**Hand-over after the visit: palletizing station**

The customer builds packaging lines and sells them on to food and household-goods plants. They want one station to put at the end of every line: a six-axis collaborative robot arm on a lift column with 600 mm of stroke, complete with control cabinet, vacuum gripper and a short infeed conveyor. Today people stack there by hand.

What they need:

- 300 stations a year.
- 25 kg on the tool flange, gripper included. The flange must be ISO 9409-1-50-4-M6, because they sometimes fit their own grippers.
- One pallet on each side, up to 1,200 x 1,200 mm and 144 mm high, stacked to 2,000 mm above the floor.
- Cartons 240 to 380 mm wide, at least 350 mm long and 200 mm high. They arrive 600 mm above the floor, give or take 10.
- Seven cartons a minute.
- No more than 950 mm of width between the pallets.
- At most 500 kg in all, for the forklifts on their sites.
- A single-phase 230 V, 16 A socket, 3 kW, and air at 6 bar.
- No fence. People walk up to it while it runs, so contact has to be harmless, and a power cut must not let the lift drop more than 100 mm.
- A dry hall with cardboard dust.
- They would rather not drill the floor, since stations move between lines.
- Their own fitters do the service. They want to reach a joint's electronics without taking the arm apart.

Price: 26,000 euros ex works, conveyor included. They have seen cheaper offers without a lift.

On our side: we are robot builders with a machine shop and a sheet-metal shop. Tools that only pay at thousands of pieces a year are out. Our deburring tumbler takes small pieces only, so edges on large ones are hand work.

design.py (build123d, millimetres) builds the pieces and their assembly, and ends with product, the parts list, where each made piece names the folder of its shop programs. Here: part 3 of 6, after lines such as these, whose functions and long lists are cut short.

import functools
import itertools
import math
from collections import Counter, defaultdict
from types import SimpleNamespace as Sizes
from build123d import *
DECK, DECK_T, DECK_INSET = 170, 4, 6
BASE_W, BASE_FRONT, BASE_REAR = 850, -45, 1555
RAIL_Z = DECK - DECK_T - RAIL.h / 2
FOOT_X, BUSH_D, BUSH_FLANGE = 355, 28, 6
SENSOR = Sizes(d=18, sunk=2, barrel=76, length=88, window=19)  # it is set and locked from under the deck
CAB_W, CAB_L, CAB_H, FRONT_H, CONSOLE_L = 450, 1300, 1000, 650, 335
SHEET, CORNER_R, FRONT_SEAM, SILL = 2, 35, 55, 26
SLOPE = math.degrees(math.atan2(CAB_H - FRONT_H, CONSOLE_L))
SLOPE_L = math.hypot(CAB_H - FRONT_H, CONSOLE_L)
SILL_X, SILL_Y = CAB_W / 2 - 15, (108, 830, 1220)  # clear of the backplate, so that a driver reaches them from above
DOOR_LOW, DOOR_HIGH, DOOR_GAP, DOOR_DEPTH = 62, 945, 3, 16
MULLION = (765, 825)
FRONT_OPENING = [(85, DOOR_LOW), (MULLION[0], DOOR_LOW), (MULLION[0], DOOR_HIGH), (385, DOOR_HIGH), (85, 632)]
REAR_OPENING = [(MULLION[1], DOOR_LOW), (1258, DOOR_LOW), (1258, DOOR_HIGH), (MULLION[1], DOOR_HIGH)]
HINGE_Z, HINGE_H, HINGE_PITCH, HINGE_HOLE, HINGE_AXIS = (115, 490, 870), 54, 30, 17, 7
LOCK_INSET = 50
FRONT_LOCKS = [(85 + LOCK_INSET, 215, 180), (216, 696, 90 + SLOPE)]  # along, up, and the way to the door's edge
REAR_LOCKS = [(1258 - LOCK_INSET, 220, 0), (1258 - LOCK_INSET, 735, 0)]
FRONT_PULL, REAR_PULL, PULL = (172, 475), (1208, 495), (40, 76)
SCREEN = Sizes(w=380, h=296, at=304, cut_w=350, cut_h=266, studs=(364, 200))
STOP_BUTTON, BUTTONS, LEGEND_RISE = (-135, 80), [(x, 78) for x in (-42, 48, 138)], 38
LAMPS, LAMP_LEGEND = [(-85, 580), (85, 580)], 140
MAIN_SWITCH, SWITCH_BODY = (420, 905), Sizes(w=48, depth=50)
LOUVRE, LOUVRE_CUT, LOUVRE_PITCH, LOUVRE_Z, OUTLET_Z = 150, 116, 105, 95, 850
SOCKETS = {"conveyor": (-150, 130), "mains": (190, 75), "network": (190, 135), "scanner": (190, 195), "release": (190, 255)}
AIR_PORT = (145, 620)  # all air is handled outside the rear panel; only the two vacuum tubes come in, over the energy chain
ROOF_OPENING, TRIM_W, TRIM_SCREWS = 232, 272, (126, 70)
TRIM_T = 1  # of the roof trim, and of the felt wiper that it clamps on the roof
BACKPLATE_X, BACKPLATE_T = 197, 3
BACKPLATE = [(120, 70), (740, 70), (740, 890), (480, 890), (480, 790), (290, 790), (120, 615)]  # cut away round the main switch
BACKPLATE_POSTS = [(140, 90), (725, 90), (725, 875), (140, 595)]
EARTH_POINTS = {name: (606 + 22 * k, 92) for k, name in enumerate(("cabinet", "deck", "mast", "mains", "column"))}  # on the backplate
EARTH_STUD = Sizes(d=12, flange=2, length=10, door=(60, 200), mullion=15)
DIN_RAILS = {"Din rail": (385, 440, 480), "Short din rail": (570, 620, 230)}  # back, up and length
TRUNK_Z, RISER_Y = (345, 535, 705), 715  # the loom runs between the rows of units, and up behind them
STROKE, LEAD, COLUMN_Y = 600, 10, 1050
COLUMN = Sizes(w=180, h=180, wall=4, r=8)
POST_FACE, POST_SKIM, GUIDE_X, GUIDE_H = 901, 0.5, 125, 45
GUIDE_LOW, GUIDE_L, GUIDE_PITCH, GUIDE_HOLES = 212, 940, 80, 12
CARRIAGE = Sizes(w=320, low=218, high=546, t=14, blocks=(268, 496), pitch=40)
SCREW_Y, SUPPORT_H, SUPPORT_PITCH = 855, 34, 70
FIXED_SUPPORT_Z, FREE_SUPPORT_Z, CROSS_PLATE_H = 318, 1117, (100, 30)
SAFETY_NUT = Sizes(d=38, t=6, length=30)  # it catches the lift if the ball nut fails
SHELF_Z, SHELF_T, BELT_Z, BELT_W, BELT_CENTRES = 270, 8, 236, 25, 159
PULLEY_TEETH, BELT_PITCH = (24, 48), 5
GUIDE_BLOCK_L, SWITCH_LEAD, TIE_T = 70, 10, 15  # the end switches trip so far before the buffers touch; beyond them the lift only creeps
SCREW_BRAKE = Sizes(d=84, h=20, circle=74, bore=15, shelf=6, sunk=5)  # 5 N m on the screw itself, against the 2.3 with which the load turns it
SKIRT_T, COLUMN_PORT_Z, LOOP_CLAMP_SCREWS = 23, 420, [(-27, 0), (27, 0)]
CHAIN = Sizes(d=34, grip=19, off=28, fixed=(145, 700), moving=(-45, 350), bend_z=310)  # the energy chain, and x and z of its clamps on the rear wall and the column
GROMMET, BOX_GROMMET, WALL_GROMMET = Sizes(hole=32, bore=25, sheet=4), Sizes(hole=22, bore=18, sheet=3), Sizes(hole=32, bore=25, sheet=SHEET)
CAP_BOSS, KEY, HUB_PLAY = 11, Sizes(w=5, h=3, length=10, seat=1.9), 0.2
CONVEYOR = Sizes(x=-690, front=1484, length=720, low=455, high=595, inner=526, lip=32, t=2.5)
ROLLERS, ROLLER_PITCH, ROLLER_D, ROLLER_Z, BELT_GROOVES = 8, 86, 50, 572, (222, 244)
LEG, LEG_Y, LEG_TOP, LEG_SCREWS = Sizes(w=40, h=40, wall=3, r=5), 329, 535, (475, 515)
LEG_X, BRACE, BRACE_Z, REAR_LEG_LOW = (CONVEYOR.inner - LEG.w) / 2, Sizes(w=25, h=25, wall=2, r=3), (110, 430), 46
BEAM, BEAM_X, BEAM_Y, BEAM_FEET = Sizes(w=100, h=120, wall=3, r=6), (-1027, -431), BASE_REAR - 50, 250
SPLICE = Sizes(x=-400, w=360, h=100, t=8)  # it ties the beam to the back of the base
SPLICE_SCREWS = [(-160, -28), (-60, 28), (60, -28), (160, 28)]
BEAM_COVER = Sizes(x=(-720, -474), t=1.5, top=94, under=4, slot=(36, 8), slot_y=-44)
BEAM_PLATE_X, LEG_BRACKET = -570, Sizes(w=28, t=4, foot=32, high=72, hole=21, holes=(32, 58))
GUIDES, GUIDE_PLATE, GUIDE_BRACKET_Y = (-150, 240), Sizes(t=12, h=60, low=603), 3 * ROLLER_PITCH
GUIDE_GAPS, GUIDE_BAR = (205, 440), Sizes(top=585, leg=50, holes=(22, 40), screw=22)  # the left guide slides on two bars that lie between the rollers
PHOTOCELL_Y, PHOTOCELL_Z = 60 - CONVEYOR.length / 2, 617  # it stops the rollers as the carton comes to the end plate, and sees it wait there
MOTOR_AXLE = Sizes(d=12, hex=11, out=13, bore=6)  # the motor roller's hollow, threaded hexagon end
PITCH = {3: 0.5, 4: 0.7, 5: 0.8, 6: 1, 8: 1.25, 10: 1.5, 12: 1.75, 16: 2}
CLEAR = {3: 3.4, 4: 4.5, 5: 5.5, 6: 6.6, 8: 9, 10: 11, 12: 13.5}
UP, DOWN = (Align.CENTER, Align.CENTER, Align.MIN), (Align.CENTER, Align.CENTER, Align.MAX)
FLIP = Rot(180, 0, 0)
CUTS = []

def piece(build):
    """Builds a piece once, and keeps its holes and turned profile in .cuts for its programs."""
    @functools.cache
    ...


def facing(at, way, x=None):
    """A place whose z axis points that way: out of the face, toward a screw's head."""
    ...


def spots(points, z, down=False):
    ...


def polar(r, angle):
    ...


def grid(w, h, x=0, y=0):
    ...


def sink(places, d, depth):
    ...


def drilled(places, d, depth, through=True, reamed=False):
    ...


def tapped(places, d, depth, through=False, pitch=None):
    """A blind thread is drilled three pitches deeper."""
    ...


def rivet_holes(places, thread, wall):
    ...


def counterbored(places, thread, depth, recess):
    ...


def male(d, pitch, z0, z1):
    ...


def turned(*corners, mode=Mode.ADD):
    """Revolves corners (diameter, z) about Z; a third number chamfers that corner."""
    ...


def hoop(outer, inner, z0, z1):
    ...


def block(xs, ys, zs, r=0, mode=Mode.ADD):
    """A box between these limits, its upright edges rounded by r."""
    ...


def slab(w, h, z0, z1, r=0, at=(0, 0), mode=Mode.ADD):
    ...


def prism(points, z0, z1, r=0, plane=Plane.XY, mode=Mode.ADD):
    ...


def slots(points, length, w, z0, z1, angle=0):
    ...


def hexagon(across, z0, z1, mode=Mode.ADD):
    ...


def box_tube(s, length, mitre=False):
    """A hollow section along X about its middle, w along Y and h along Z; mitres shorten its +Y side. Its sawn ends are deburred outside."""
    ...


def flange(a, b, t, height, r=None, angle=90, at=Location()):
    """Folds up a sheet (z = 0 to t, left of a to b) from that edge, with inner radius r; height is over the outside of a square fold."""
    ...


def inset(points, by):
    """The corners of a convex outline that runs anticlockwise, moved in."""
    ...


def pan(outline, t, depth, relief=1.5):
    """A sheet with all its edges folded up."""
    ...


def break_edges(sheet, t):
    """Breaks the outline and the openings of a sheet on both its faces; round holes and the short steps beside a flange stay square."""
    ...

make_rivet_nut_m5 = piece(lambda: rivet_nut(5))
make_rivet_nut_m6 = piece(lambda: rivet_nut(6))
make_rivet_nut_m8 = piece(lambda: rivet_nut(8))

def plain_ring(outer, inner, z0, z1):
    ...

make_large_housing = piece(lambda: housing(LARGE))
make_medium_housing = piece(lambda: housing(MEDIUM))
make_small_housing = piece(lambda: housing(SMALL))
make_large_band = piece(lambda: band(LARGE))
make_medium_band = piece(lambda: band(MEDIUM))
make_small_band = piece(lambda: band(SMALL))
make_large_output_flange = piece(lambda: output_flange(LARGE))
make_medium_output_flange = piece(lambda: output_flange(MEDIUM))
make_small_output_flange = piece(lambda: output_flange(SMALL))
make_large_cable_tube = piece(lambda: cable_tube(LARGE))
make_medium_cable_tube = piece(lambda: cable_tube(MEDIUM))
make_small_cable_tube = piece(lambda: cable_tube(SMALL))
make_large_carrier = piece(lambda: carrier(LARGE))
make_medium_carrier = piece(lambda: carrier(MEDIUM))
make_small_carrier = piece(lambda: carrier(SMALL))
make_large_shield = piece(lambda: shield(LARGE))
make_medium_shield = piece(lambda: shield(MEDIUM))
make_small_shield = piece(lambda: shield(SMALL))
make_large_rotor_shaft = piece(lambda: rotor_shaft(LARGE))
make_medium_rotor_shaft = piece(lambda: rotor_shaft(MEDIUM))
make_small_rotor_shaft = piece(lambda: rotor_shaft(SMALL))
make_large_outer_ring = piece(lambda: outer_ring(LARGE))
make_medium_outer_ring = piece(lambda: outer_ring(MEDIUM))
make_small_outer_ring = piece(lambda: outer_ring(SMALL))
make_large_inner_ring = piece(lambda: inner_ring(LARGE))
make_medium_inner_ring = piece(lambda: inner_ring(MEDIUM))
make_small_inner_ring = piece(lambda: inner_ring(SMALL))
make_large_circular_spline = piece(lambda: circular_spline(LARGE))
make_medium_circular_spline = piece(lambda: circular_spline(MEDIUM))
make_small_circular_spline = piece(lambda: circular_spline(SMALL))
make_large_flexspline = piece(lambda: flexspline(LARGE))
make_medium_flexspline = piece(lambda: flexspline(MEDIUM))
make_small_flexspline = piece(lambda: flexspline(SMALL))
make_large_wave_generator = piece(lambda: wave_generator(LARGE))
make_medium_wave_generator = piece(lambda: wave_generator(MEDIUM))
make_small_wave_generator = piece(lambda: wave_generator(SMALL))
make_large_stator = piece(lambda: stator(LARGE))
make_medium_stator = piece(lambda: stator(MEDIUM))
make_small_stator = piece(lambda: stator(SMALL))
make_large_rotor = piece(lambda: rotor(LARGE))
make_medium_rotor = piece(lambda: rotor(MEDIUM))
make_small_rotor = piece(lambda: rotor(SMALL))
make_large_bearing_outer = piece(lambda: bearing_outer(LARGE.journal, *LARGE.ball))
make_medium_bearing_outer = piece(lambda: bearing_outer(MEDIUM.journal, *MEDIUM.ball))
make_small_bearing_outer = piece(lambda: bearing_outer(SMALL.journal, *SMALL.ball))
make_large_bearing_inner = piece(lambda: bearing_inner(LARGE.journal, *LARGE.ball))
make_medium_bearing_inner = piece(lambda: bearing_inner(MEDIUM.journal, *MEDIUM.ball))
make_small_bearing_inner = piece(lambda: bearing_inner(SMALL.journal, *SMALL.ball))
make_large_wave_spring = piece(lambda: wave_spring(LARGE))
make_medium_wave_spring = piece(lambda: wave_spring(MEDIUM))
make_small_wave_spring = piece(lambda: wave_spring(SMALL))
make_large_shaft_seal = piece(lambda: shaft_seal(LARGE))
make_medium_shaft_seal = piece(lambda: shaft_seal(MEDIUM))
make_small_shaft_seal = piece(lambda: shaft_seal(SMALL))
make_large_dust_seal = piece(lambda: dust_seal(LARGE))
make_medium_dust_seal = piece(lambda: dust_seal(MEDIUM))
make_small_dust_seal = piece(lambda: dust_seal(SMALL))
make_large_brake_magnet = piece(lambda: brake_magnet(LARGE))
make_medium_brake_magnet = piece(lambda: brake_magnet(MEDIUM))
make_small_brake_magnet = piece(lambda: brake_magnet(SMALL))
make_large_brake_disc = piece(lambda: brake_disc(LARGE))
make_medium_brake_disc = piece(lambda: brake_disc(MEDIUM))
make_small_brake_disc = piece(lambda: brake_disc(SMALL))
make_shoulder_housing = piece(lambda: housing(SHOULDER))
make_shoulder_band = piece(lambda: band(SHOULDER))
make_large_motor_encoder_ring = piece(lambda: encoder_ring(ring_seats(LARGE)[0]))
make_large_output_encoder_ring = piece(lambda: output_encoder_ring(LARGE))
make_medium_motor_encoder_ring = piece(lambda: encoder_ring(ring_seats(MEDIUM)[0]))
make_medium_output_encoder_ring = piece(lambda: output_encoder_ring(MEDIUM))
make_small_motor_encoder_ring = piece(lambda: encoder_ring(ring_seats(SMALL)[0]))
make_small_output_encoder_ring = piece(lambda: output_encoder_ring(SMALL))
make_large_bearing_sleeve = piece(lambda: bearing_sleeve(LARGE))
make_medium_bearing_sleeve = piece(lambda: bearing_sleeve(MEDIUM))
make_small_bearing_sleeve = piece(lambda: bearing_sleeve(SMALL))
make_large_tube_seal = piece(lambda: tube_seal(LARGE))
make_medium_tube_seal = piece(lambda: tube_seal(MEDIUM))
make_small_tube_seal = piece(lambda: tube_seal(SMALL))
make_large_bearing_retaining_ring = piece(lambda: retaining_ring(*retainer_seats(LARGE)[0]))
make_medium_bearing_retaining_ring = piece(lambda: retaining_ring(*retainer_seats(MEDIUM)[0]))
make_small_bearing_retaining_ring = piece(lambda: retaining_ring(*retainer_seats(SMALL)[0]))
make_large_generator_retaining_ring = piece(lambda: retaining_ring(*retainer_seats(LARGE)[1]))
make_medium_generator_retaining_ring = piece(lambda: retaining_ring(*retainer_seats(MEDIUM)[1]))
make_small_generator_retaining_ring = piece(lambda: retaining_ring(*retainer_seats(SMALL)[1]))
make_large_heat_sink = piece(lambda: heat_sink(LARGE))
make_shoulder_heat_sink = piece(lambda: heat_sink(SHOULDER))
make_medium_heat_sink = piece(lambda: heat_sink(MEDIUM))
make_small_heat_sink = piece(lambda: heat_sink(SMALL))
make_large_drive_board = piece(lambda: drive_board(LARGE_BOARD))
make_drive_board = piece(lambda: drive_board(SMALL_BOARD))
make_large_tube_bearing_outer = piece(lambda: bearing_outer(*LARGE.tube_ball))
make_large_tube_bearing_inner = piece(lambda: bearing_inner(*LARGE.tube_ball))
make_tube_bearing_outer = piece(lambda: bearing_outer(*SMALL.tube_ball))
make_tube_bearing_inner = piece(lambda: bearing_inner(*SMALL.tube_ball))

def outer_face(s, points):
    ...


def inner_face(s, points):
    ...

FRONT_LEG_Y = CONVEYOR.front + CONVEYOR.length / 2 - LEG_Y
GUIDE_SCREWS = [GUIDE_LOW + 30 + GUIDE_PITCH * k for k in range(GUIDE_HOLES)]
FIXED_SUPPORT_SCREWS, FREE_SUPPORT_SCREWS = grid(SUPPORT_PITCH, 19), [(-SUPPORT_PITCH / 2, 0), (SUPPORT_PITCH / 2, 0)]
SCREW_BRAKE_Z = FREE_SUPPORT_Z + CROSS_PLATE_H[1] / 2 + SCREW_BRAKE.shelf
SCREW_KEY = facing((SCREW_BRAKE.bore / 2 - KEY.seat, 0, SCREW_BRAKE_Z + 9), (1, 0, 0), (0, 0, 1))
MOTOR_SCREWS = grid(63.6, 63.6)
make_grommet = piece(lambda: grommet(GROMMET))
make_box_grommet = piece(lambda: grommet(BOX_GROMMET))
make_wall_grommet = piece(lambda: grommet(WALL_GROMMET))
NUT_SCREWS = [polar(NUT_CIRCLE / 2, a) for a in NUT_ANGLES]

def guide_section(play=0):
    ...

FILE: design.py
@piece
def make_guide_rail():
    with BuildPart() as p:
        prism(guide_section(), 0, GUIDE_L)
        counterbored([facing((0, 26, z - GUIDE_LOW), (0, 1, 0)) for z in GUIDE_SCREWS], 8, 26, 12)
    return p.part


@piece
def make_guide_block():
    with BuildPart() as p:
        block((-30, 30), (6, GUIDE_H), (-GUIDE_BLOCK_L / 2, GUIDE_BLOCK_L / 2))
        block((-29, 29), (6, GUIDE_H - 2), (-48.5, 48.5))
        prism(guide_section(0.03), -50, 50, mode=Mode.SUBTRACT)
        tapped([facing((x, GUIDE_H, z), (0, 1, 0)) for x, z in grid(CARRIAGE.pitch, CARRIAGE.pitch)], 8, 10)
    return p.part


SUPPORT_L = (35, 26)
JOURNAL_TOP, JOURNAL_LOW = FIXED_SUPPORT_Z + SUPPORT_L[0] / 2, FIXED_SUPPORT_Z - SUPPORT_L[0] / 2


@piece
def make_ball_screw():
    free, end = FREE_SUPPORT_Z - SUPPORT_L[1] / 2, JOURNAL_LOW - 13
    hub, top = SCREW_BRAKE.bore + 0.02, SCREW_BRAKE_Z + SCREW_BRAKE.h - 2
    with BuildPart() as p:
        turned((0, BELT_Z - 3), (17, BELT_Z - 3, 0.5), (17, BELT_Z + BELT_W + 2), (19, BELT_Z + BELT_W + 2), (19, end), (20, end), (20, JOURNAL_TOP), (25, JOURNAL_TOP),
               (25, free), (20, free), (20, SCREW_BRAKE_Z + 2, 0.5), (hub, SCREW_BRAKE_Z + 2), (hub, top, 0.5), (0, top))
        with BuildSketch(Plane(SCREW_KEY)):  # DIN 6885-3
            SlotOverall(KEY.length, KEY.w)
        extrude(amount=KEY.h, mode=Mode.SUBTRACT)
        male(20, 1, JOURNAL_LOW + 1, end)
    return p.part


@piece
def make_ball_nut():
    with BuildPart() as p:
        turned((25.06, -12), (62, -12), (62, 0), (39.96, 0), (39.96, 70, 1), (25.06, 70))
        for side in (-1, 1):
            slab(70, 12, -12, 0, at=(0, side * 30), mode=Mode.SUBTRACT)
        drilled(spots(NUT_SCREWS, 0), CLEAR[6], 12)
    return p.part


@piece
def make_safety_nut():
    n = SAFETY_NUT
    with BuildPart() as p:  # z = 0 lies under the ball nut; its thread, which runs clear in the balls' track, isn't drawn
        turned((25.2, -n.length), (n.d, -n.length, 1), (n.d, -n.t), (62, -n.t), (62, 0), (25.2, 0))
        for side in (-1, 1):
            slab(70, 12, -n.t, 0, at=(0, side * 30), mode=Mode.SUBTRACT)
        drilled(spots(NUT_SCREWS, 0), CLEAR[6], n.t)
    return p.part


def support_track(length, play):
    return [(32 + play, -length / 2), (32 + play, -5), (38 + play, 0), (32 + play, 5), (32 + play, length / 2)]


def support(length, screws):
    with BuildPart() as p:
        block((-44, 44), (-SUPPORT_H, 16), (-length / 2, length / 2))
        block((-26, 26), (16, 26), (-length / 2, length / 2))
        turned((0, length / 2), (0, -length / 2), *support_track(length, 0.06), mode=Mode.SUBTRACT)
        drilled([facing((x, 16, z), (0, 1, 0)) for x, z in screws], CLEAR[8], SUPPORT_H + 16)
    return p.part


def support_ring(length):
    with BuildPart() as p:
        turned((20, length / 2), (20, -length / 2), *support_track(length, 0))
    return p.part


make_fixed_support = piece(lambda: support(SUPPORT_L[0], FIXED_SUPPORT_SCREWS))
make_free_support = piece(lambda: support(SUPPORT_L[1], FREE_SUPPORT_SCREWS))
make_fixed_support_ring = piece(lambda: support_ring(SUPPORT_L[0]))
make_free_support_ring = piece(lambda: support_ring(SUPPORT_L[1]))


def threaded_nut(d, pitch, across, high):
    with BuildPart() as p:
        hexagon(across, 0, high)
        tapped([Pos(0, 0, high)], d, high, through=True, pitch=pitch)
    return p.part


make_bearing_nut = piece(lambda: threaded_nut(20, 1, 30, 11))
make_panel_nut = piece(lambda: threaded_nut(22, 1, 27, 5))
make_gland_nut = piece(lambda: threaded_nut(25, 1.5, 32, 5))
make_sensor_nut = piece(lambda: threaded_nut(SENSOR.d, 1, 24, 4))


PULLEY_D = [teeth * BELT_PITCH / math.pi - 1.14 for teeth in PULLEY_TEETH]


def pulley(k, bore):
    d = PULLEY_D[k]
    with BuildPart() as p:
        hoop(d, bore, -0.5, BELT_W + 0.5)
        with PolarLocations(d / 2 - 0.5, PULLEY_TEETH[k]):
            Cylinder(1.5, 3 * BELT_W, mode=Mode.SUBTRACT)
        for z in (-2, BELT_W + 0.5):
            hoop(d + 6, bore, z, z + 1.5)
    return p.part


make_motor_pulley = piece(lambda: pulley(0, 19))
make_screw_pulley = piece(lambda: pulley(1, 17))


def belt(centres, radii, thick, width):
    """A closed belt from a wheel at the origin to one on +Y."""
    lean = math.degrees(math.asin((radii[1] - radii[0]) / centres))
    with BuildPart() as p:
        for grow, mode in ((thick, Mode.ADD), (0, Mode.SUBTRACT)):
            a, b = Vector(*polar(radii[0] + grow, -lean)), Vector(*polar(radii[1] + grow, -lean)) + Vector(0, centres)
            with BuildSketch():
                with BuildLine():
                    Line(a, b)
                    ThreePointArc(b, (0, centres + radii[1] + grow), (-b.X, b.Y))
                    Line((-b.X, b.Y), (-a.X, a.Y))
                    ThreePointArc((-a.X, a.Y), (0, -radii[0] - grow), a)
                make_face()
            extrude(amount=width, dir=(0, 0, 1), mode=mode)
    return p.part


make_lift_belt = piece(lambda: belt(BELT_CENTRES, [d / 2 for d in PULLEY_D], 1.8, BELT_W))  # without its teeth


@piece
def make_lift_motor():
    with BuildPart() as p:
        slab(80, 80, 0, 8, 5)
        prism([(40, -14), (40, 14), (14, 40), (-14, 40), (-40, 14), (-40, -14), (-14, -40), (14, -40)], 8, 165)
        turned((0, -3), (70, -3), (70, 0), (72, 0), (72, 195, 4), (0, 195))
        block((-14, 14), (-56, -38), (110, 150), 3)  # plugs for power, brake and encoder
        turned((0, -4), (19.1, -4), (19.1, 10), (30, 10), (30, 20), (0, 20), mode=Mode.SUBTRACT)
        drilled(spots(MOTOR_SCREWS, 8), CLEAR[6], 8)
    return p.part


@piece
def make_lift_motor_shaft():
    end = -40
    with BuildPart() as p:
        turned((0, end), (19.02, end, 0.5), (19.02, 10.1), (29.8, 10.1), (29.8, 19.9), (0, 19.9))
    return p.part


@piece
def make_limit_switch():
    with BuildPart() as p:  # it senses the passing guide block across 2 mm, half its range
        block((-11, 11), (-8, 14), (0, 12), 2)
        block((-9, 9), (12, 58), (2, 14), 2)
        drilled(spots([(-6, 0), (6, 0)], 12), CLEAR[4], 12)
    return p.part


# ================================================================ cabinet: side walls, rear panel and doors lie with their outside on z = 0; on the left wall x runs back and y up
RIDGE_R = 4
SINK = SHEET / math.cos(math.radians(SLOPE))  # how far the console's underside lies below its face
under_console = lambda y: FRONT_H - SINK + y * math.tan(math.radians(SLOPE))


@piece
def make_front_panel():
    top = facing((0, 0, under_console(0)), (0, math.sin(math.radians(SLOPE)), -math.cos(math.radians(SLOPE))))
    with BuildPart(mode=Mode.PRIVATE) as nose:
        block((-CAB_W / 2, CAB_W / 2), (0, FRONT_SEAM), (0, CAB_H))
        fillet(nose.edges().filter_by(Axis.Z).group_by(Axis.Y)[0], CORNER_R)
        split(bisect_by=Plane(top))
    skin = [f for f in nose.faces() if abs(f.normal_at().Z) < 0.01 and f.normal_at().Y < 0.5]
    with BuildPart() as p:
        for face in skin:
            thicken(face, -SHEET)
        vent(facing((0, 0, LOUVRE_Z), (0, -1, 0), (1, 0, 0)))
    return p.part


def vent(at):
    with BuildSketch(Plane(at)) as opening:
        Circle(LOUVRE_CUT / 2)
        with Locations(*grid(LOUVRE_PITCH, LOUVRE_PITCH)):
            Circle(CLEAR[4] / 2)
    extrude(opening.sketch, SHEET + 1, both=True, mode=Mode.SUBTRACT)


def side_wall(hand):
    """hand is 1 for the left wall and -1 for the right one, whose x runs forward."""
    top, ridge = CAB_H - SHEET, (CAB_H - SHEET - under_console(0)) / math.tan(math.radians(SLOPE))
    with BuildSketch() as outline:
        Polygon(*[(hand * y, z) for y, z in ((FRONT_SEAM, 2 * SHEET), (CAB_L, 2 * SHEET), (CAB_L, top), (ridge, top), (FRONT_SEAM, under_console(FRONT_SEAM)))][::hand], align=None)
        fillet([v for v in outline.vertices() if abs(abs(v.X) - ridge) < 0.1], RIDGE_R)
    extrude(outline.sketch, SHEET, dir=(0, 0, 1))
    ends = sorted((hand * (FRONT_SEAM + 4), hand * (CAB_L - 6)))
    flange((ends[0], 2 * SHEET), (ends[1], 2 * SHEET), SHEET, SILL)
    sink([facing((hand * y, SHEET, CAB_W / 2 - SILL_X), (0, 1, 0)) for y in SILL_Y], CLEAR[8], SHEET)


def hinge_holes(x):
    return [(x, z + dz) for z in HINGE_Z for dz in (-HINGE_PITCH / 2, HINGE_PITCH / 2)]


HINGE_Y = (MULLION[0] - DOOR_GAP / 2, MULLION[1] + DOOR_GAP / 2)


@piece
def make_left_wall():
    with BuildPart() as p:
        side_wall(1)
        for opening in (FRONT_OPENING, REAR_OPENING):
            prism(opening, 0, SHEET, 4, mode=Mode.SUBTRACT)
        sink(spots(hinge_holes(HINGE_Y[0] + HINGE_HOLE) + hinge_holes(HINGE_Y[1] - HINGE_HOLE), SHEET), CLEAR[5], SHEET)
        break_edges(p, SHEET)
    return p.part


@piece
def make_right_wall():
    with BuildPart() as p:
        side_wall(-1)
        sink([Pos(-MAIN_SWITCH[0], MAIN_SWITCH[1], SHEET)], 22.5, SHEET)
        break_edges(p, SHEET)
    return p.part


@piece
def make_rear_panel():
    half = CAB_W / 2 - SHEET
    with BuildPart() as p:
        block((-half, half), (2 * SHEET, CAB_H - SHEET), (0, SHEET))
        flange((SILL + 2 - CAB_W / 2, 2 * SHEET), (CAB_W / 2 - SILL - 2, 2 * SHEET), SHEET, SILL)
        vent(Pos(0, OUTLET_Z, 0))
        sink(spots(SOCKETS.values(), SHEET), 22.5, SHEET)
        sink([Pos(*AIR_PORT, SHEET)], WALL_GROMMET.hole, SHEET)
        sink(spots([(-x, z) for x, z in AIR_SCREWS], SHEET), CLEAR[5], SHEET)
        sink(spots([(CHAIN.fixed[0] + x, CHAIN.fixed[1] - DECK) for x, _ in LOOP_CLAMP_SCREWS], SHEET), CLEAR[5], SHEET)
    return p.part


CONSOLE = facing((0, 0, FRONT_H), (0, -math.sin(math.radians(SLOPE)), math.cos(math.radians(SLOPE))), (1, 0, 0))  # y runs up the slope
SCREEN_STUDS = grid(*SCREEN.studs, 0, SCREEN.at)
TRIM_HOLES = grid(2 * TRIM_SCREWS[0], 2 * TRIM_SCREWS[1])


@piece
def make_roof():
    start, cosine = -SHEET * math.tan(math.radians(SLOPE)), math.cos(math.radians(SLOPE))
    with BuildPart() as p:
        bend_start = CONSOLE_L + (RIDGE_R + SHEET) * math.tan(math.radians(SLOPE / 2))
        leg = SLOPE_L - start - (bend_start - CONSOLE_L)
        block((-CAB_W / 2, CAB_W / 2), (bend_start, CAB_L), (CAB_H - SHEET, CAB_H))
        flange((CAB_W / 2, bend_start), (-CAB_W / 2, bend_start), SHEET, leg + RIDGE_R + SHEET, RIDGE_R, SLOPE, Pos(0, 2 * bend_start, CAB_H) * FLIP)
        with BuildSketch(Plane(CONSOLE)) as cuts:
            for side in (-1, 1):  # the front corners follow the rounded front panel
                with Locations((side * (CAB_W / 2 - CORNER_R / 2 + 1), start + CORNER_R / cosine / 2 - 1)):
                    Rectangle(CORNER_R + 2, CORNER_R / cosine + 2)
                with Locations((side * (CAB_W / 2 - CORNER_R), start + CORNER_R / cosine)):
                    Ellipse(CORNER_R / cosine, CORNER_R, rotation=90, mode=Mode.SUBTRACT)
            with Locations((0, SCREEN.at)):
                RectangleRounded(SCREEN.cut_w + 2, SCREEN.cut_h + 2, 3)
        extrude(cuts.sketch, -SHEET, mode=Mode.SUBTRACT)
        sink([CONSOLE * at for at in spots(SCREEN_STUDS, 0)], CLEAR[4], SHEET)
        sink([CONSOLE * Pos(*STOP_BUTTON)], 22.5, SHEET)
        sink([CONSOLE * at for at in spots(BUTTONS, 0)], 16.3, SHEET)
        sink(spots(LAMPS, CAB_H), 22.5, SHEET)
        slab(ROOF_OPENING, ROOF_OPENING, CAB_H - SHEET, CAB_H, 6, (0, COLUMN_Y), Mode.SUBTRACT)
        tapped(spots([(x, COLUMN_Y + y) for x, y in TRIM_HOLES], CAB_H), 4, SHEET, through=True)
        break_edges(p, SHEET)
    return p.part


@piece
def make_roof_trim():
    out, inner = TRIM_W / 2, COLUMN.w / 2 + 4
    with BuildPart() as p:  # one of two halves that close the roof round the column
        prism([(0.5, inner), (inner, inner), (inner, -inner), (0.5, -inner), (0.5, -out), (out, -out), (out, out), (0.5, out)], 0, TRIM_T, 4)
        sink(spots([at for at in TRIM_HOLES if at[0] > 0], TRIM_T), CLEAR[4], TRIM_T)
        break_edges(p, TRIM_T)
    return p.part


@piece
def make_column_wiper():
    out, inner = TRIM_W / 2 - 2, COLUMN.w + 0.2
    with BuildPart() as p:  # one of two halves under the trim; it is drawn 0.1 short of the column on which it wipes
        block((0.1, out), (-out, out), (0, TRIM_T))
        slab(inner, inner, 0, TRIM_T, COLUMN.r, mode=Mode.SUBTRACT)
        sink(spots([at for at in TRIM_HOLES if at[0] > 0], TRIM_T), CLEAR[4], TRIM_T)
    return p.part


def door(opening, locks, pull, hinge_x):
    with BuildPart() as p:
        pan(inset(opening, DOOR_GAP), SHEET, DOOR_DEPTH)
        sink(spots([lock[:2] for lock in locks], SHEET), 22.5, SHEET)
        sink(spots(hinge_holes(hinge_x), SHEET), CLEAR[5], SHEET)
        slab(*PULL, 0, SHEET, 2, pull, Mode.SUBTRACT)
    return p.part


make_front_door = piece(lambda: door(FRONT_OPENING, FRONT_LOCKS, FRONT_PULL, HINGE_Y[0] - HINGE_HOLE))
make_rear_door = piece(lambda: door(REAR_OPENING, REAR_LOCKS, REAR_PULL, HINGE_Y[1] + HINGE_HOLE))


@piece
def make_door_stop():
    half, web = 30, DOOR_DEPTH - SHEET
    with BuildPart() as p:  # x = 0 is the edge of the opening; the door lies on it, and the lock's cam grips it from behind
        block((7, 24), (-half, half), (0, SHEET))
        flange((7, half), (7, -half), SHEET, web - SHEET)
        flange((0, -half), (0, half), SHEET, 20, at=Pos(5, 0, web - SHEET) * Rot(0, -90, 0))
    return p.part


def hinge_leaf(knuckles, pin):
    """One leaf toward +X of a hinge about Y; the wall is HINGE_AXIS below the axis."""
    with BuildPart() as p:
        block((7.2, 26), (-HINGE_H / 2, HINGE_H / 2), (-HINGE_AXIS, 0), 3)
        for y0, y1 in knuckles:
            with Locations(facing((0, y0, 0), (0, 1, 0))):
                Cylinder(HINGE_AXIS - 0.5, y1 - y0, align=UP)
            block((2, 10), (y0, y1), (-HINGE_AXIS + 1, -1))
        with Locations(facing((0, 0, 0), (0, 1, 0))):
            Cylinder(2.5 if pin else 2.55, HINGE_H, mode=Mode.ADD if pin else Mode.SUBTRACT)
        tapped(spots([(HINGE_HOLE, -HINGE_PITCH / 2), (HINGE_HOLE, HINGE_PITCH / 2)], -HINGE_AXIS, down=True), 5, HINGE_AXIS, through=True)
    return p.part


make_wall_leaf = piece(lambda: hinge_leaf([(-HINGE_H / 2, -12), (12, HINGE_H / 2)], True))
make_door_leaf = piece(lambda: hinge_leaf([(-11.9, 11.9)], False))


def panel_part(*head, d=22, length=14, pitch=1, body=30):
    """A part that goes through a panel at z = 0 and takes a nut behind it; head is its outline above the panel."""
    turned((0, -body), (d - 2, -body), (d - 2, -length), (d, -length), (d, 0), *head)
    male(d, pitch, 0, -length)


@piece
def make_cam_lock():
    with BuildPart() as p:
        turned((12.1, -16), (22, -16), (22, 0), (29, 0), (29, 4, 2), (17.1, 4), (17.1, 0), (12.1, 0))
        male(22, 1, 0, -16)
    return p.part


CAM_Z = -DOOR_DEPTH - SHEET - 0.5  # the cam clears its welded stop by 0.5


@piece
def make_lock_insert():
    with BuildPart() as p:
        turned((0, CAM_Z), (19, CAM_Z), (19, -16.1), (12, -16.1), (12, 0.1), (17, 0.1), (17, 3.5), (0, 3.5))
        slab(8, 8, CAM_Z - 2.8, CAM_Z)
        block((-5, 5), (-1, 1), (1, 3.5), mode=Mode.SUBTRACT)
        tapped([Pos(0, 0, CAM_Z - 2.8) * FLIP], 5, 9)
    return p.part


@piece
def make_lock_cam():
    with BuildPart() as p:
        block((-9.5, LOCK_INSET - 3), (-9.5, 9.5), (CAM_Z - 3, CAM_Z), 5)
        slab(8.06, 8.06, CAM_Z - 3, CAM_Z, mode=Mode.SUBTRACT)
    return p.part


@piece
def make_door_pull():
    w, h = PULL
    with BuildPart() as p:
        slab(w + 8, h + 8, 0, 1.5, 4)
        slab(w - 0.2, h - 0.2, -18, 0, 2)
        slab(w - 8, h - 4, -16, 1.5, 2, mode=Mode.SUBTRACT)
        for side in (-1, 1):  # two wings spring out behind the sheet
            block(sorted((side * (w / 2 - 2.6), side * w)), (-11, 11), (-18, 0), mode=Mode.SUBTRACT)
            wing = [(w / 2 - 3, -18), (w / 2 - 1, -18), (w / 2 + 0.6, -SHEET), (w / 2 - 0.5, -SHEET), (w / 2 - 1.9, -16), (w / 2 - 3, -16)]
            prism([(side * x, z) for x, z in wing], -10, 10, plane=Plane.XZ)
    return p.part


@piece
def make_louvre():
    with BuildPart() as p:
        slab(LOUVRE, LOUVRE, 0, 12, 4)
        chamfer(p.faces().sort_by(Axis.Z)[-1].edges(), 3)
        sink([Pos(0, 0, 4)], LOUVRE_CUT, 4)  # room of the filter mat
        with BuildSketch(Plane.XY.offset(12)) as slats:
            with GridLocations(0, 9.6, 1, 13):
                Rectangle(LOUVRE - 20, 4)
        extrude(slats.sketch, -4, mode=Mode.SUBTRACT)
        block((-46, 46), (-64, 64), (4, 8.5), mode=Mode.SUBTRACT)
        tapped(spots(grid(LOUVRE_PITCH, LOUVRE_PITCH), 0, down=True), 4, 8.5, through=True)
    return p.part


FAN_H = 25


@piece
def make_fan():
    with BuildPart() as p:
        slab(120, 120, 0, FAN_H, 6)
        sink([Pos(0, 0, FAN_H)], 114, FAN_H)
        Cylinder(22, FAN_H, align=UP)
        with PolarLocations(39, 7):
            with Locations(Pos(0, 0, FAN_H / 2) * Rot(40, 0, 0)):
                Box(38, 26, 1.5)
        drilled(spots(grid(LOUVRE_PITCH, LOUVRE_PITCH), FAN_H), CLEAR[4], FAN_H)
    return p.part


GLASS = (SCREEN.w - 44, SCREEN.h - 50)
GLASS_BED = (GLASS[0] + 3, GLASS[1] + 3)

@piece
def make_touchscreen():
    with BuildPart() as p:
        slab(SCREEN.w, SCREEN.h, 0, 6, 6)
        slab(SCREEN.cut_w, SCREEN.cut_h, -45, 0, 3)
        slab(*GLASS_BED, 3, 6, mode=Mode.SUBTRACT)
        for at in spots(grid(*SCREEN.studs), 0):
            with Locations(at):
                Cylinder(2, 10, align=DOWN)
            CUTS.append(Sizes(kind="male", places=[at], d=4, depth=10, pitch=PITCH[4]))
    return p.part


@piece
def make_screen_gasket():
    with BuildPart() as p:
        slab(*GLASS_BED, 3, 6)
        slab(*GLASS, 4, 6, mode=Mode.SUBTRACT)
        slab(GLASS[0] - 12, GLASS[1] - 12, 3, 4, mode=Mode.SUBTRACT)
    return p.part


@piece
def make_screen_glass():
    with BuildPart() as p:
        slab(*GLASS, 4, 6)
    return p.part


@piece
def make_emergency_stop():
    with BuildPart() as p:
        panel_part((30, 0), (30, 14), (22, 14), (22, 18), (36, 18), (36, 26), (26, 31), (0, 33), body=45)
    return p.part


make_stop_collar = piece(lambda: plain_ring(66, 22.3, 0, 3))


@piece
def make_push_button():
    with BuildPart() as p:
        panel_part((21, 0), (21, 4, 1.5), (14, 4), (14, 11, 1.5), (0, 11), d=16)
    return p.part


@piece
def make_legend_plate():
    with BuildPart() as p:
        slab(34, 26, 0, 1, 3)
    return p.part


@piece
def make_lamp_base():
    with BuildPart() as p:
        panel_part((50, 0), (50, 10, 2), (0, 10))
    return p.part


@piece
def make_lamp_dome():
    with BuildPart() as p:
        turned((0, 10), (44, 10), (44, 46), (0, 46))
        fillet(p.edges().sort_by(Axis.Z)[-1], 17)
    return p.part


@piece
def make_main_switch():
    b = SWITCH_BODY
    with BuildPart() as p:  # its contact block lies behind the wall, with the terminals at its back
        slab(b.w, b.w, -SHEET - b.depth, -SHEET, 3)
        turned((0, -SHEET), (22, -SHEET), (22, 10, 0.5), (0, 10))
        male(22, 1, 10, -SHEET)
    return p.part


@piece
def make_switch_plate():
    with BuildPart() as p:  # its ring nut is drawn as one with it
        slab(60, 60, 0, 18, 6)
        tapped([FLIP], 22, 12, pitch=1)
    return p.part


@piece
def make_switch_knob():
    with BuildPart() as p:
        turned((0, 18), (58, 18), (58, 30, 3), (0, 30))
        slab(14, 56, 30, 42, 5)
    return p.part


@piece
def make_panel_socket():
    with BuildPart() as p:
        turned((12, -16), (22, -16), (22, 0), (30, 0), (30, 5), (26, 5), (26, 22, 2), (12, 22))
        male(22, 1, 0, -16)
    return p.part


make_mains_inlet = make_panel_socket


@piece
def make_release_switch():
    with BuildPart() as p:  # drawn with its key in
        panel_part((30, 0), (30, 10, 2), (20, 10), (20, 14), (0, 14), body=45)
        slab(2, 22, 14, 36, 0.5)
    return p.part


# ================================================================ electrics and air: on the backplate x runs forward, y up and z into the cabinet
# name: where (back, up), width, height, depth
PLATE_UNITS = {"Servo supply": (300, 215, 278, 178, 64), "Braking resistor": (488, 190, 60, 183, 30), "Lift resistor": (562, 190, 60, 183, 30), "Lift drive": (650, 215, 60, 170, 120),
               "Rescue battery": (245, 625, 90, 90, 55), "Precharge unit": (330, 625, 60, 90, 55), "Brake chopper": (410, 625, 80, 90, 70), "Motion controller": (590, 805, 200, 120, 60)}
# outside the rear panel; name: where (right, up), width, height, depth
AIR_UNITS = {"Air service unit": (-20, 400, 90, 90, 70), "Vacuum ejectors": (AIR_PORT[0], 400, 130, 90, 55)}
# name: its rail, where (back), width, height, depth
DIN_UNITS = {name: (rail, *unit) for rail, units in zip(DIN_RAILS, (
    {"Breaker": (175, 36, 85, 70), "Control supply": (240, 85, 125, 120), "Safety relay": (310, 45, 100, 110), "Contactor": (365, 55, 80, 90),
     "Servo breaker": (465, 18, 85, 70), "Brake fuse": (486, 18, 85, 70), "Control fuses": (518, 36, 90, 80), "Terminal block": (578, 72, 70, 60)},
    {"Io coupler": (517, 100, 100, 70), "Gateway": (595, 45, 100, 80), "Safety controller": (648, 45, 100, 110)})) for name, unit in units.items()}
SECOND_CONTACTOR = 58  # behind the first
WIRE_RINGS = [(y, TRUNK_Z[0], 0) for y in (282, 545)] + [(y, TRUNK_Z[1], 0) for y in (205, 452, 685)] + [(y, TRUNK_Z[2], 0) for y in (490, 685)] + [(RISER_Y, z, 90) for z in (300, 440, 620)]


def din_holes(rail):
    half = DIN_RAILS[rail][2] / 2
    return [(x, 0) for x in (7 - half, 0, half - 7)]


DIN_SCREWS = [(x - y, z) for rail, (y, z, _) in DIN_RAILS.items() for x, _ in din_holes(rail)]


def ears(w, h):
    return [(-0.3 * w, h / 2 + 8), (0.3 * w, -h / 2 - 8)]


UNIT_SCREWS, AIR_SCREWS = ([(dx - y, z + dz) for y, z, w, h, _ in units.values() for dx, dz in ears(w, h)] for units in (PLATE_UNITS, AIR_UNITS))
EARTH_SCREWS = [(-y, z) for y, z in EARTH_POINTS.values()]


@piece
def make_backplate():
    with BuildPart() as p:
        prism([(-y, z) for y, z in BACKPLATE[::-1]], -BACKPLATE_T, 0, 6)
        sink(spots([(-y, z) for y, z in BACKPLATE_POSTS], 0), 8, BACKPLATE_T)
        rivet_holes(spots(UNIT_SCREWS + DIN_SCREWS + EARTH_SCREWS, 0), 5, BACKPLATE_T)
    return p.part


POST_H = CAB_W / 2 - SHEET - BACKPLATE_X - BACKPLATE_T


@piece
def make_earth_lug():
    with BuildPart() as p:
        hoop(11, 5.3, 0, 1.5)
        block((-2.5, 2.5), (4, 12), (0, 1.5))
        block((-2.5, 2.5), (12, 22), (0, 5), 1)
    return p.part


@piece
def make_earth_stud():
    s = EARTH_STUD
    with BuildPart() as p:
        turned((0, 0), (s.d, 0), (s.d, s.flange), (5, s.flange), (5, s.flange + s.length, 0.5), (0, s.flange + s.length))
        male(5, PITCH[5], s.flange + s.length, s.flange)
    return p.part


@piece
def make_backplate_post():
    with BuildPart() as p:
        turned((0, 0), (16, 0, 0.5), (16, POST_H, 0.5), (0, POST_H))
        tapped([Pos(0, 0, POST_H)], 6, 12)
    return p.part


def plate_unit(name):
    _, _, w, h, depth = (PLATE_UNITS | AIR_UNITS)[name]
    with BuildPart() as p:
        slab(w, h + 32, 0, 2)
        slab(w, h, 2, depth)
        with BuildSketch(Plane.XY.offset(depth)) as ribs:
            with GridLocations(9, 0, int(w / 13), 1):
                Rectangle(4, 0.5 * h)
        extrude(ribs.sketch, -2, mode=Mode.SUBTRACT)
        block((-0.4 * w, 0.4 * w), (-h / 2 + 2, -h / 2 + 12), (depth, depth + 8))  # air ports or service sockets
        drilled(spots(ears(w, h), 2), CLEAR[5], 2)
    return p.part


def air_unit(name, *hanging):
    """hanging: the bowls, drains and silencers under it, each as x, diameter and length."""
    _, _, _, h, depth = AIR_UNITS[name]
    body = plate_unit(name)
    with BuildPart() as p:
        add(body)
        for x, d, length in hanging:
            with Locations(facing((x, -h / 2, depth / 2), (0, -1, 0))):
                Cylinder(d / 2, length, align=UP)
    return p.part


DIN_SECTION = [(-17.5, 7.5), (-17.5, 6.5), (-13.5, 6.5), (-13.5, 0), (13.5, 0), (13.5, 6.5), (17.5, 6.5), (17.5, 7.5), (12.5, 7.5), (12.5, 1), (-12.5, 1), (-12.5, 7.5)]  # EN 60715 TH35


def din_rail(rail):
    half = DIN_RAILS[rail][2] / 2
    with BuildPart() as p:
        prism(DIN_SECTION, -half, half, plane=Plane.YZ)
        drilled(spots(din_holes(rail), 1), CLEAR[5], 1)
    return p.part


def wire_ring(*windows):
    with BuildPart() as p:  # the loom runs along X: power next to the plate, signals in the outer window
        slab(24, 44, 0, 2, 2)
        slab(4, 44, 2, windows[-1][1] + 3)
        for zs in windows:
            slab(4, 38, *zs, mode=Mode.SUBTRACT)
    return p.part


make_wire_ring = piece(lambda: wire_ring((4, 37), (40, 71)))
make_wall_ring = piece(lambda: wire_ring((4, 37)))


def din_unit(name):
    _, _, w, h, depth = DIN_UNITS[name]
    with BuildPart() as p:
        slab(w, h, 4, 0.7 * depth)
        slab(w, 45, 0.7 * depth, depth)
        prism([(-17.5, 4), (17.5, 4), (16.9, 5.8), (16.9, 6.5), (17.5, 6.5), (17.5, 7.5), (-17.5, 7.5), (-17.5, 6.5), (-16.9, 6.5), (-16.9, 5.8)], -w / 2, w / 2, plane=Plane.YZ, mode=Mode.SUBTRACT)
        for side in (-1, 1):  # two sprung catches hook under the rail's flanges
            block((-w / 2, w / 2), sorted((side * 18.7, side * 21)), (4, 20), mode=Mode.SUBTRACT)
            block((-w / 2, w / 2), sorted((side * 16, side * 17.5)), (7.5, 20), mode=Mode.SUBTRACT)
        sink(spots([(9 * k, side * (h / 2 - 4.5)) for side in (-1, 1) for k in range(-int(w / 24), int(w / 24) + 1)], 0.7 * depth), 5, 6)
    return p.part


make_din_rail = piece(lambda: din_rail("Din rail"))
make_short_din_rail = piece(lambda: din_rail("Short din rail"))
make_brake_chopper = piece(lambda: plate_unit("Brake chopper"))
make_servo_supply = piece(lambda: plate_unit("Servo supply"))
make_braking_resistor = piece(lambda: plate_unit("Braking resistor"))
make_lift_drive = piece(lambda: plate_unit("Lift drive"))
make_motion_controller = piece(lambda: plate_unit("Motion controller"))
make_lift_resistor = piece(lambda: plate_unit("Lift resistor"))
make_rescue_battery = piece(lambda: plate_unit("Rescue battery"))
make_precharge_unit = piece(lambda: plate_unit("Precharge unit"))
make_air_service_unit = piece(lambda: air_unit("Air service unit", (-12, 40, 65), (-12, 10, 80)))
make_vacuum_ejectors = piece(lambda: air_unit("Vacuum ejectors", (-52, 14, 35), (-30, 22, 45), (-6, 14, 35), (16, 22, 45)))
make_breaker = piece(lambda: din_unit("Breaker"))
make_control_supply = piece(lambda: din_unit("Control supply"))
make_safety_relay = piece(lambda: din_unit("Safety relay"))
make_contactor = piece(lambda: din_unit("Contactor"))
make_servo_breaker = piece(lambda: din_unit("Servo breaker"))
make_io_coupler = piece(lambda: din_unit("Io coupler"))
make_brake_fuse = piece(lambda: din_unit("Brake fuse"))
make_control_fuses = piece(lambda: din_unit("Control fuses"))
make_safety_controller = piece(lambda: din_unit("Safety controller"))
make_gateway = piece(lambda: din_unit("Gateway"))
make_terminal_block = piece(lambda: din_unit("Terminal block"))


# ================================================================ conveyor
BEAM_L, BEAM_MID = BEAM_X[1] - BEAM_X[0], sum(BEAM_X) / 2
RAIL_H, RAIL_MID, CONVEYOR_MID = CONVEYOR.high - CONVEYOR.low, (CONVEYOR.high + CONVEYOR.low) / 2, CONVEYOR.front + CONVEYOR.length / 2
ROLLER_Y = [(k - (ROLLERS - 1) / 2) * ROLLER_PITCH for k in range(ROLLERS)]
LEG_FOOT_Y = FRONT_LEG_Y - LEG.w / 2 - LEG_BRACKET.hole
END_SCREWS, LIP_HOLE = (-42, 42), 19
BEAM_PLATE_SCREWS = [(-16, 0), (16, 0)]


@piece
def make_conveyor_beam():
    with BuildPart() as p:
        box_tube(BEAM, BEAM_L)
        drilled(spots([(-BEAM_FEET, 0), (BEAM_FEET, 0)], -BEAM.h / 2, down=True), BUSH_D - 3, BEAM.wall)
        rivet_holes(spots([(CONVEYOR.x + side * LEG_X - BEAM_MID, LEG_FOOT_Y - BEAM_Y) for side in (-1, 1)] + [(BEAM_SCREW_X - BEAM_MID, 0)], BEAM.h / 2), 6, BEAM.wall)
        rivet_holes(inner_face(BEAM, [(SPLICE.x + x - BEAM_MID, z - DECK_T) for x, z in SPLICE_SCREWS[:2]]), 8, BEAM.wall)
        tapped(outer_face(BEAM, [(BEAM_PLATE_X - BEAM_MID + x, 0) for x, _ in BEAM_PLATE_SCREWS]), 4, BEAM.wall, through=True)
    return p.part


BEAM_SCREW_X = -640
SPLICE_AT = facing((SPLICE.x, BASE_REAR, RAIL_Z), (0, -1, 0), (1, 0, 0))


@piece
def make_splice_plate():
    with BuildPart() as p:
        slab(SPLICE.w, SPLICE.h, -SPLICE.t, 0, 8)
        sink(spots(SPLICE_SCREWS, 0), 10, SPLICE.t)
        break_edges(p, SPLICE.t)
    return p.part


@piece
def make_beam_cap():
    with BuildPart() as p:
        slab(BEAM.w - 3, BEAM.h - 3, 0, 3, 5)
    return p.part


@piece
def make_beam_plate():
    with BuildPart() as p:  # the pallet's wear plate
        slab(56, 56, 0, 3, 3)
        sink(spots(BEAM_PLATE_SCREWS, 3), CLEAR[4], 3)
    return p.part


@piece
def make_beam_cover():
    """Folded over the beam's top; z = 0 lies on the beam's front, about the wear plate's middle."""
    c = BEAM_COVER
    (left, right), top = (x - BEAM_PLATE_X for x in c.x), BEAM.h / 2 - c.t
    with BuildPart() as p:
        block((left, right), (-BEAM.h / 2 - c.under, top), (0, c.t))
        flange((left, -top), (right, -top), c.t, c.top + c.t, at=Pos(0, 0, c.t) * FLIP)
        sink(spots(BEAM_PLATE_SCREWS, c.t), CLEAR[5], c.t)
        sink([facing((BEAM_SCREW_X - BEAM_PLATE_X, BEAM.h / 2 + c.t, -BEAM.w / 2), (0, 1, 0))], CLEAR[6] + 1, c.t)
        slots([(0, c.slot_y)], *c.slot, 0, c.t)
        break_edges(p, c.t)
    return p.part


def leg(low):
    """Lies along X, from low to LEG_TOP about its middle; it is drilled on both faces, for either side."""
    middle = (low + LEG_TOP) / 2
    box_tube(LEG, LEG_TOP - low)
    for down in (False, True):
        rivet_holes(spots([(z - middle, 0) for z in LEG_SCREWS], LEG.h / 2 * (-1 if down else 1), down), 6, LEG.wall)
    return middle


@piece
def make_front_leg():
    with BuildPart() as p:
        middle = leg(DECK)
        low = [(DECK + z - middle, 0) for z in LEG_BRACKET.holes]
        rivet_holes(outer_face(LEG, low) + spots(low, -LEG.h / 2, down=True), 6, LEG.wall)
    return p.part


@piece
def make_rear_leg():
    with BuildPart() as p:
        leg(REAR_LEG_LOW)
    return p.part


@piece
def make_leg_brace():
    with BuildPart() as p:
        box_tube(BRACE, 2 * LEG_X - LEG.w)
        drilled(spots([(40, 0)], -BRACE.h / 2, down=True), 4, BRACE.wall)  # vent for welding
    return p.part


@piece
def make_brace_post():
    with BuildPart() as p:
        box_tube(BRACE, BRACE_Z[1] - BRACE_Z[0] - BRACE.h)
        drilled(spots([(40, 0)], -BRACE.h / 2, down=True), 4, BRACE.wall)  # vent for welding
    return p.part


@piece
def make_leg_bracket():
    b = LEG_BRACKET
    with BuildPart() as p:  # the leg stands at x < 0
        block((2 * b.t, b.foot), (-b.w / 2, b.w / 2), (0, b.t))
        flange((2 * b.t, b.w / 2), (2 * b.t, -b.w / 2), b.t, b.high)
        sink([Pos(b.hole, 0, b.t)], 7, b.t)
        sink([facing((b.t, 0, z), (1, 0, 0)) for z in b.holes], 7, b.t)
    return p.part


PHOTOCELL_SCREWS = (-12, 12)


def conveyor_rail(axles):
    """Its lips point outward."""
    c, half, high = CONVEYOR, CONVEYOR.length / 2, RAIL_H / 2
    pan([(-half, -high), (half, -high), (half, high), (-half, high)], c.t, c.lip)
    sink(spots([(y, ROLLER_Z - RAIL_MID) for y in axles], c.t), CLEAR[8], c.t)
    sink(spots([(side * LEG_Y, z - RAIL_MID) for side in (-1, 1) for z in LEG_SCREWS], c.t), 7, c.t)
    rivet_holes([facing((side * half, z, LIP_HOLE), (side, 0, 0)) for side in (-1, 1) for z in END_SCREWS], 5, c.t)


GUIDE_BAR_SCREWS = [(side * GUIDE_BRACKET_Y, GUIDE_BAR.top - down - RAIL_MID) for side in (-1, 1) for down in GUIDE_BAR.holes]


@piece
def make_conveyor_rail():
    with BuildPart() as p:
        conveyor_rail(ROLLER_Y)
        sink(spots(GUIDE_BAR_SCREWS, CONVEYOR.t), 6, CONVEYOR.t)
        break_edges(p, CONVEYOR.t)
    return p.part


@piece
def make_conveyor_drive_rail():
    t, top = CONVEYOR.t, lambda y: facing((y, RAIL_H / 2, LIP_HOLE), (0, 1, 0))
    with BuildPart() as p:
        conveyor_rail(ROLLER_Y[1:])
        with BuildSketch():  # it takes the motor roller's torque
            with Locations((ROLLER_Y[0], ROLLER_Z - RAIL_MID)):
                RegularPolygon(MOTOR_AXLE.hex / 2 + 0.1, 6, major_radius=False)
        extrude(amount=t, mode=Mode.SUBTRACT)
        rivet_holes([top(side * GUIDE_BRACKET_Y) for side in (-1, 1)], 5, t)
        tapped([top(PHOTOCELL_Y + y) for y in PHOTOCELL_SCREWS], 4, t, through=True)
        break_edges(p, t)
    return p.part


END_PLATE_W, END_PLATE_H, END_PLATE_LIP = CONVEYOR.inner + 2 * CONVEYOR.lip, RAIL_H + 12, 22
END_PLATE_HOLES = [(side * (CONVEYOR.inner / 2 + LIP_HOLE), z) for side in (-1, 1) for z in END_SCREWS]


@piece
def make_end_plate():
    half, top = END_PLATE_W / 2, END_PLATE_H / 2 - 6
    with BuildPart() as p:  # its top edge is folded back over the rails
        block((-half, half), (-END_PLATE_H / 2, top), (0, 3))
        flange((-half, -top), (half, -top), 3, END_PLATE_LIP, at=Pos(0, 0, 3) * FLIP)
        sink(spots(END_PLATE_HOLES, 3), 6, 3)
        break_edges(p, 3)
    return p.part


@piece
def make_roller():
    half, d = CONVEYOR.inner / 2 - 4, ROLLER_D
    grooves = [corner for z in BELT_GROOVES[::-1] for corner in ((d, z + 4), (d - 10, z + 2), (d - 10, z - 2), (d, z - 4))]
    with BuildPart() as p:
        turned((12.1, -half), (12.1, 8 - half), (d - 3, 8 - half), (d - 3, half - 46), (d - 13, half - 44), (d - 13, half - 8), (12.1, half - 8), (12.1, half), (d, half, 1), *grooves, (d, -half, 1))
    return p.part


def roller_axle(*motor):
    half = CONVEYOR.inner / 2
    turned((0, -half), (18, -half), (18, 3.8 - half), (12, 3.8 - half), *motor, (12, half - 3.8), (18, half - 3.8), (18, half), (0, half))
    tapped([Pos(0, 0, -half) * FLIP], 8, 15)


@piece
def make_roller_axle():
    with BuildPart() as p:
        roller_axle()
        tapped([Pos(0, 0, CONVEYOR.inner / 2)], 8, 15)
    return p.part


@piece
def make_motor_roller_axle():
    a, root = MOTOR_AXLE, CONVEYOR.inner / 2
    with BuildPart() as p:
        roller_axle((12, -20), (45, -20), (45, 200), (12, 200))
        with BuildSketch(Plane.XY.offset(root)):
            Circle(a.d / 2)
            RegularPolygon(a.hex / 2, 6, major_radius=False, mode=Mode.INTERSECT)
        extrude(amount=a.out)
        male(a.d, 1, root + a.out, root)
        sink([Pos(0, 0, root + a.out)], a.bore, root + a.out - 200)  # the way of the motor's lead
    return p.part


make_motor_roller = make_roller
make_axle_nut = piece(lambda: threaded_nut(MOTOR_AXLE.d, 1, 18, 6))
make_roller_belt = piece(lambda: belt(ROLLER_PITCH, [ROLLER_D / 2 - 5] * 2, 3.6, 3.6))  # its round section is drawn square


@piece
def make_carton_guide():
    g, half = GUIDE_PLATE, CONVEYOR.length / 2 - 10
    with BuildPart() as p:
        slab(2 * half, g.h, 0, g.t, 20)
        tapped(spots([(side * GUIDE_BRACKET_Y, 0) for side in (-1, 1)], g.t), 5, g.t, through=True)
        drilled([Pos(PHOTOCELL_Y, PHOTOCELL_Z - g.low - g.h / 2, g.t)], 16, g.t)
    return p.part


GUIDE_BRACKET_Z, GUIDE_BRACKET_T, GUIDE_BRACKET_W, GUIDE_MID = CONVEYOR.high + 5, 5, 25, GUIDE_PLATE.low + GUIDE_PLATE.h / 2
GUIDE_REACH = CONVEYOR.inner / 2 + LIP_HOLE - GUIDES[1] - GUIDE_PLATE.t / 2  # from the back of the right guide to the screw in its rail


def angle_strap(foot, leg):
    """Its foot lies on z = 0 toward +X, and its leg stands at x = 0."""
    t, half = GUIDE_BRACKET_T, GUIDE_BRACKET_W / 2
    block((2 * t, foot), (-half, half), (0, t))
    flange((2 * t, half), (2 * t, -half), t, leg)


@piece
def make_short_guide_bracket():
    t, high, reach = GUIDE_BRACKET_T, GUIDE_MID - GUIDE_BRACKET_Z, GUIDE_REACH - 22
    with BuildPart() as p:  # the right guide is the cartons' datum; the slot trims it
        angle_strap(GUIDE_REACH + 13, high + 10)
        slots([(GUIDE_REACH - reach / 2 + 2, 0)], reach + 6, CLEAR[5], 0, t)
        sink([facing((t, 0, high), (1, 0, 0))], CLEAR[5], t)
    return p.part


@piece
def make_long_guide_bracket():
    t, high = GUIDE_BRACKET_T, GUIDE_MID - GUIDE_BAR.top
    with BuildPart() as p:
        angle_strap(GUIDE_BAR.screw + 12, high + 10)
        sink([Pos(GUIDE_BAR.screw, 0, t), facing((t, 0, high), (1, 0, 0))], CLEAR[5], t)
    return p.part


@piece
def make_guide_bar():
    t = GUIDE_BRACKET_T
    far, near = (CONVEYOR.inner / 2 + GUIDES[1] - 1.5 * GUIDE_PLATE.t - gap - GUIDE_BAR.screw for gap in GUIDE_GAPS)
    with BuildPart() as p:  # it is fitted leg down
        angle_strap(far + GUIDE_BAR.screw, GUIDE_BAR.leg)
        slots([((near + far) / 2, 0)], far - near + CLEAR[5], CLEAR[5], 0, t)
        tapped([facing((0, 0, z), (-1, 0, 0)) for z in GUIDE_BAR.holes], 5, t, through=True)
    return p.part


make_bracket_spacer = piece(lambda: plain_ring(12, 5.3, 0, GUIDE_BRACKET_Z - CONVEYOR.high))


@piece
def make_photocell():
    with BuildPart() as p:
        slab(34, 12, 0, 3, 2)
        slab(14, 18, 3, 30, 2)
        drilled(spots([(y, 0) for y in PHOTOCELL_SCREWS], 3), CLEAR[4], 3)
    return p.part


# ================================================================ where each copy goes, what it belongs to, and in which order it goes in
PLACES, BODIES, JOINS, ORDER = defaultdict(list), defaultdict(list, station=[]), [], []
JOINTS, COUPLES, DRIVES, STOPS = [], [], [], []
X, Y, Z = Vector(1, 0, 0), Vector(0, 1, 0), Vector(0, 0, 1)


def xyz(v):
    return [round(c, 5) for c in v]


def way(at, local=Z):
    return (at * Pos(local)).position - at.position


def put(name, body, places):
    copies = []
    for at in places if isinstance(places, list) else [places]:
        PLACES[name].append(at)
        copies.append(f"{name}-{len(PLACES[name])}")
    BODIES[body] += copies
    return copies


def step(steps, copies, source=None, travel=0, **more):
    steps.append({"put": copies, **({"from": xyz(source), "travel": travel} if source else {}), **more})


def fit(steps, name, body, places, source=None, travel=0, path=None, **joins):
    """Puts copies in from that side, each along its own z axis, or by a path of moves, and joins them: press=copy, weld=[copies]."""
    places = places if isinstance(places, list) else [places]
    copies, sides = put(name, body, places), defaultdict(list)
    for copy, at in zip(copies, places):
        sides[tuple(xyz(source or way(at)))].append(copy)
        JOINS.extend([copy, other, kind] for kind, others in joins.items() for other in ([others] if isinstance(others, str) else others))
    for side, some in sides.items():
        if path:
            step(steps, some, path=[xyz(move) for move in path])
        else:
            step(steps, some, Vector(side) if travel else None, travel)
    return copies[0] if len(copies) == 1 else copies


def screws(steps, kind, d, length, body, places, frame=Location(), travel=0, dry=False):
    """Screws get medium thread lock as they are driven. Those of the caps and louvres, which it would crack, and of the earth lugs go in dry."""
    name, sunk = f"{kind} screw M{d}x{length}" + ("" if dry else ", thread lock"), Pos(0, 0, -0.4 * (kind == "Flat"))
    return fit(steps, name, body, [frame * at * sunk for at in places], travel=travel or length + 2)


def rivet_nuts(steps, d, host, places, frame=Location()):
    fit(steps, f"Rivet nut M{d}", "station", [frame * at for at in places], travel=2 * d + 4, press=host)
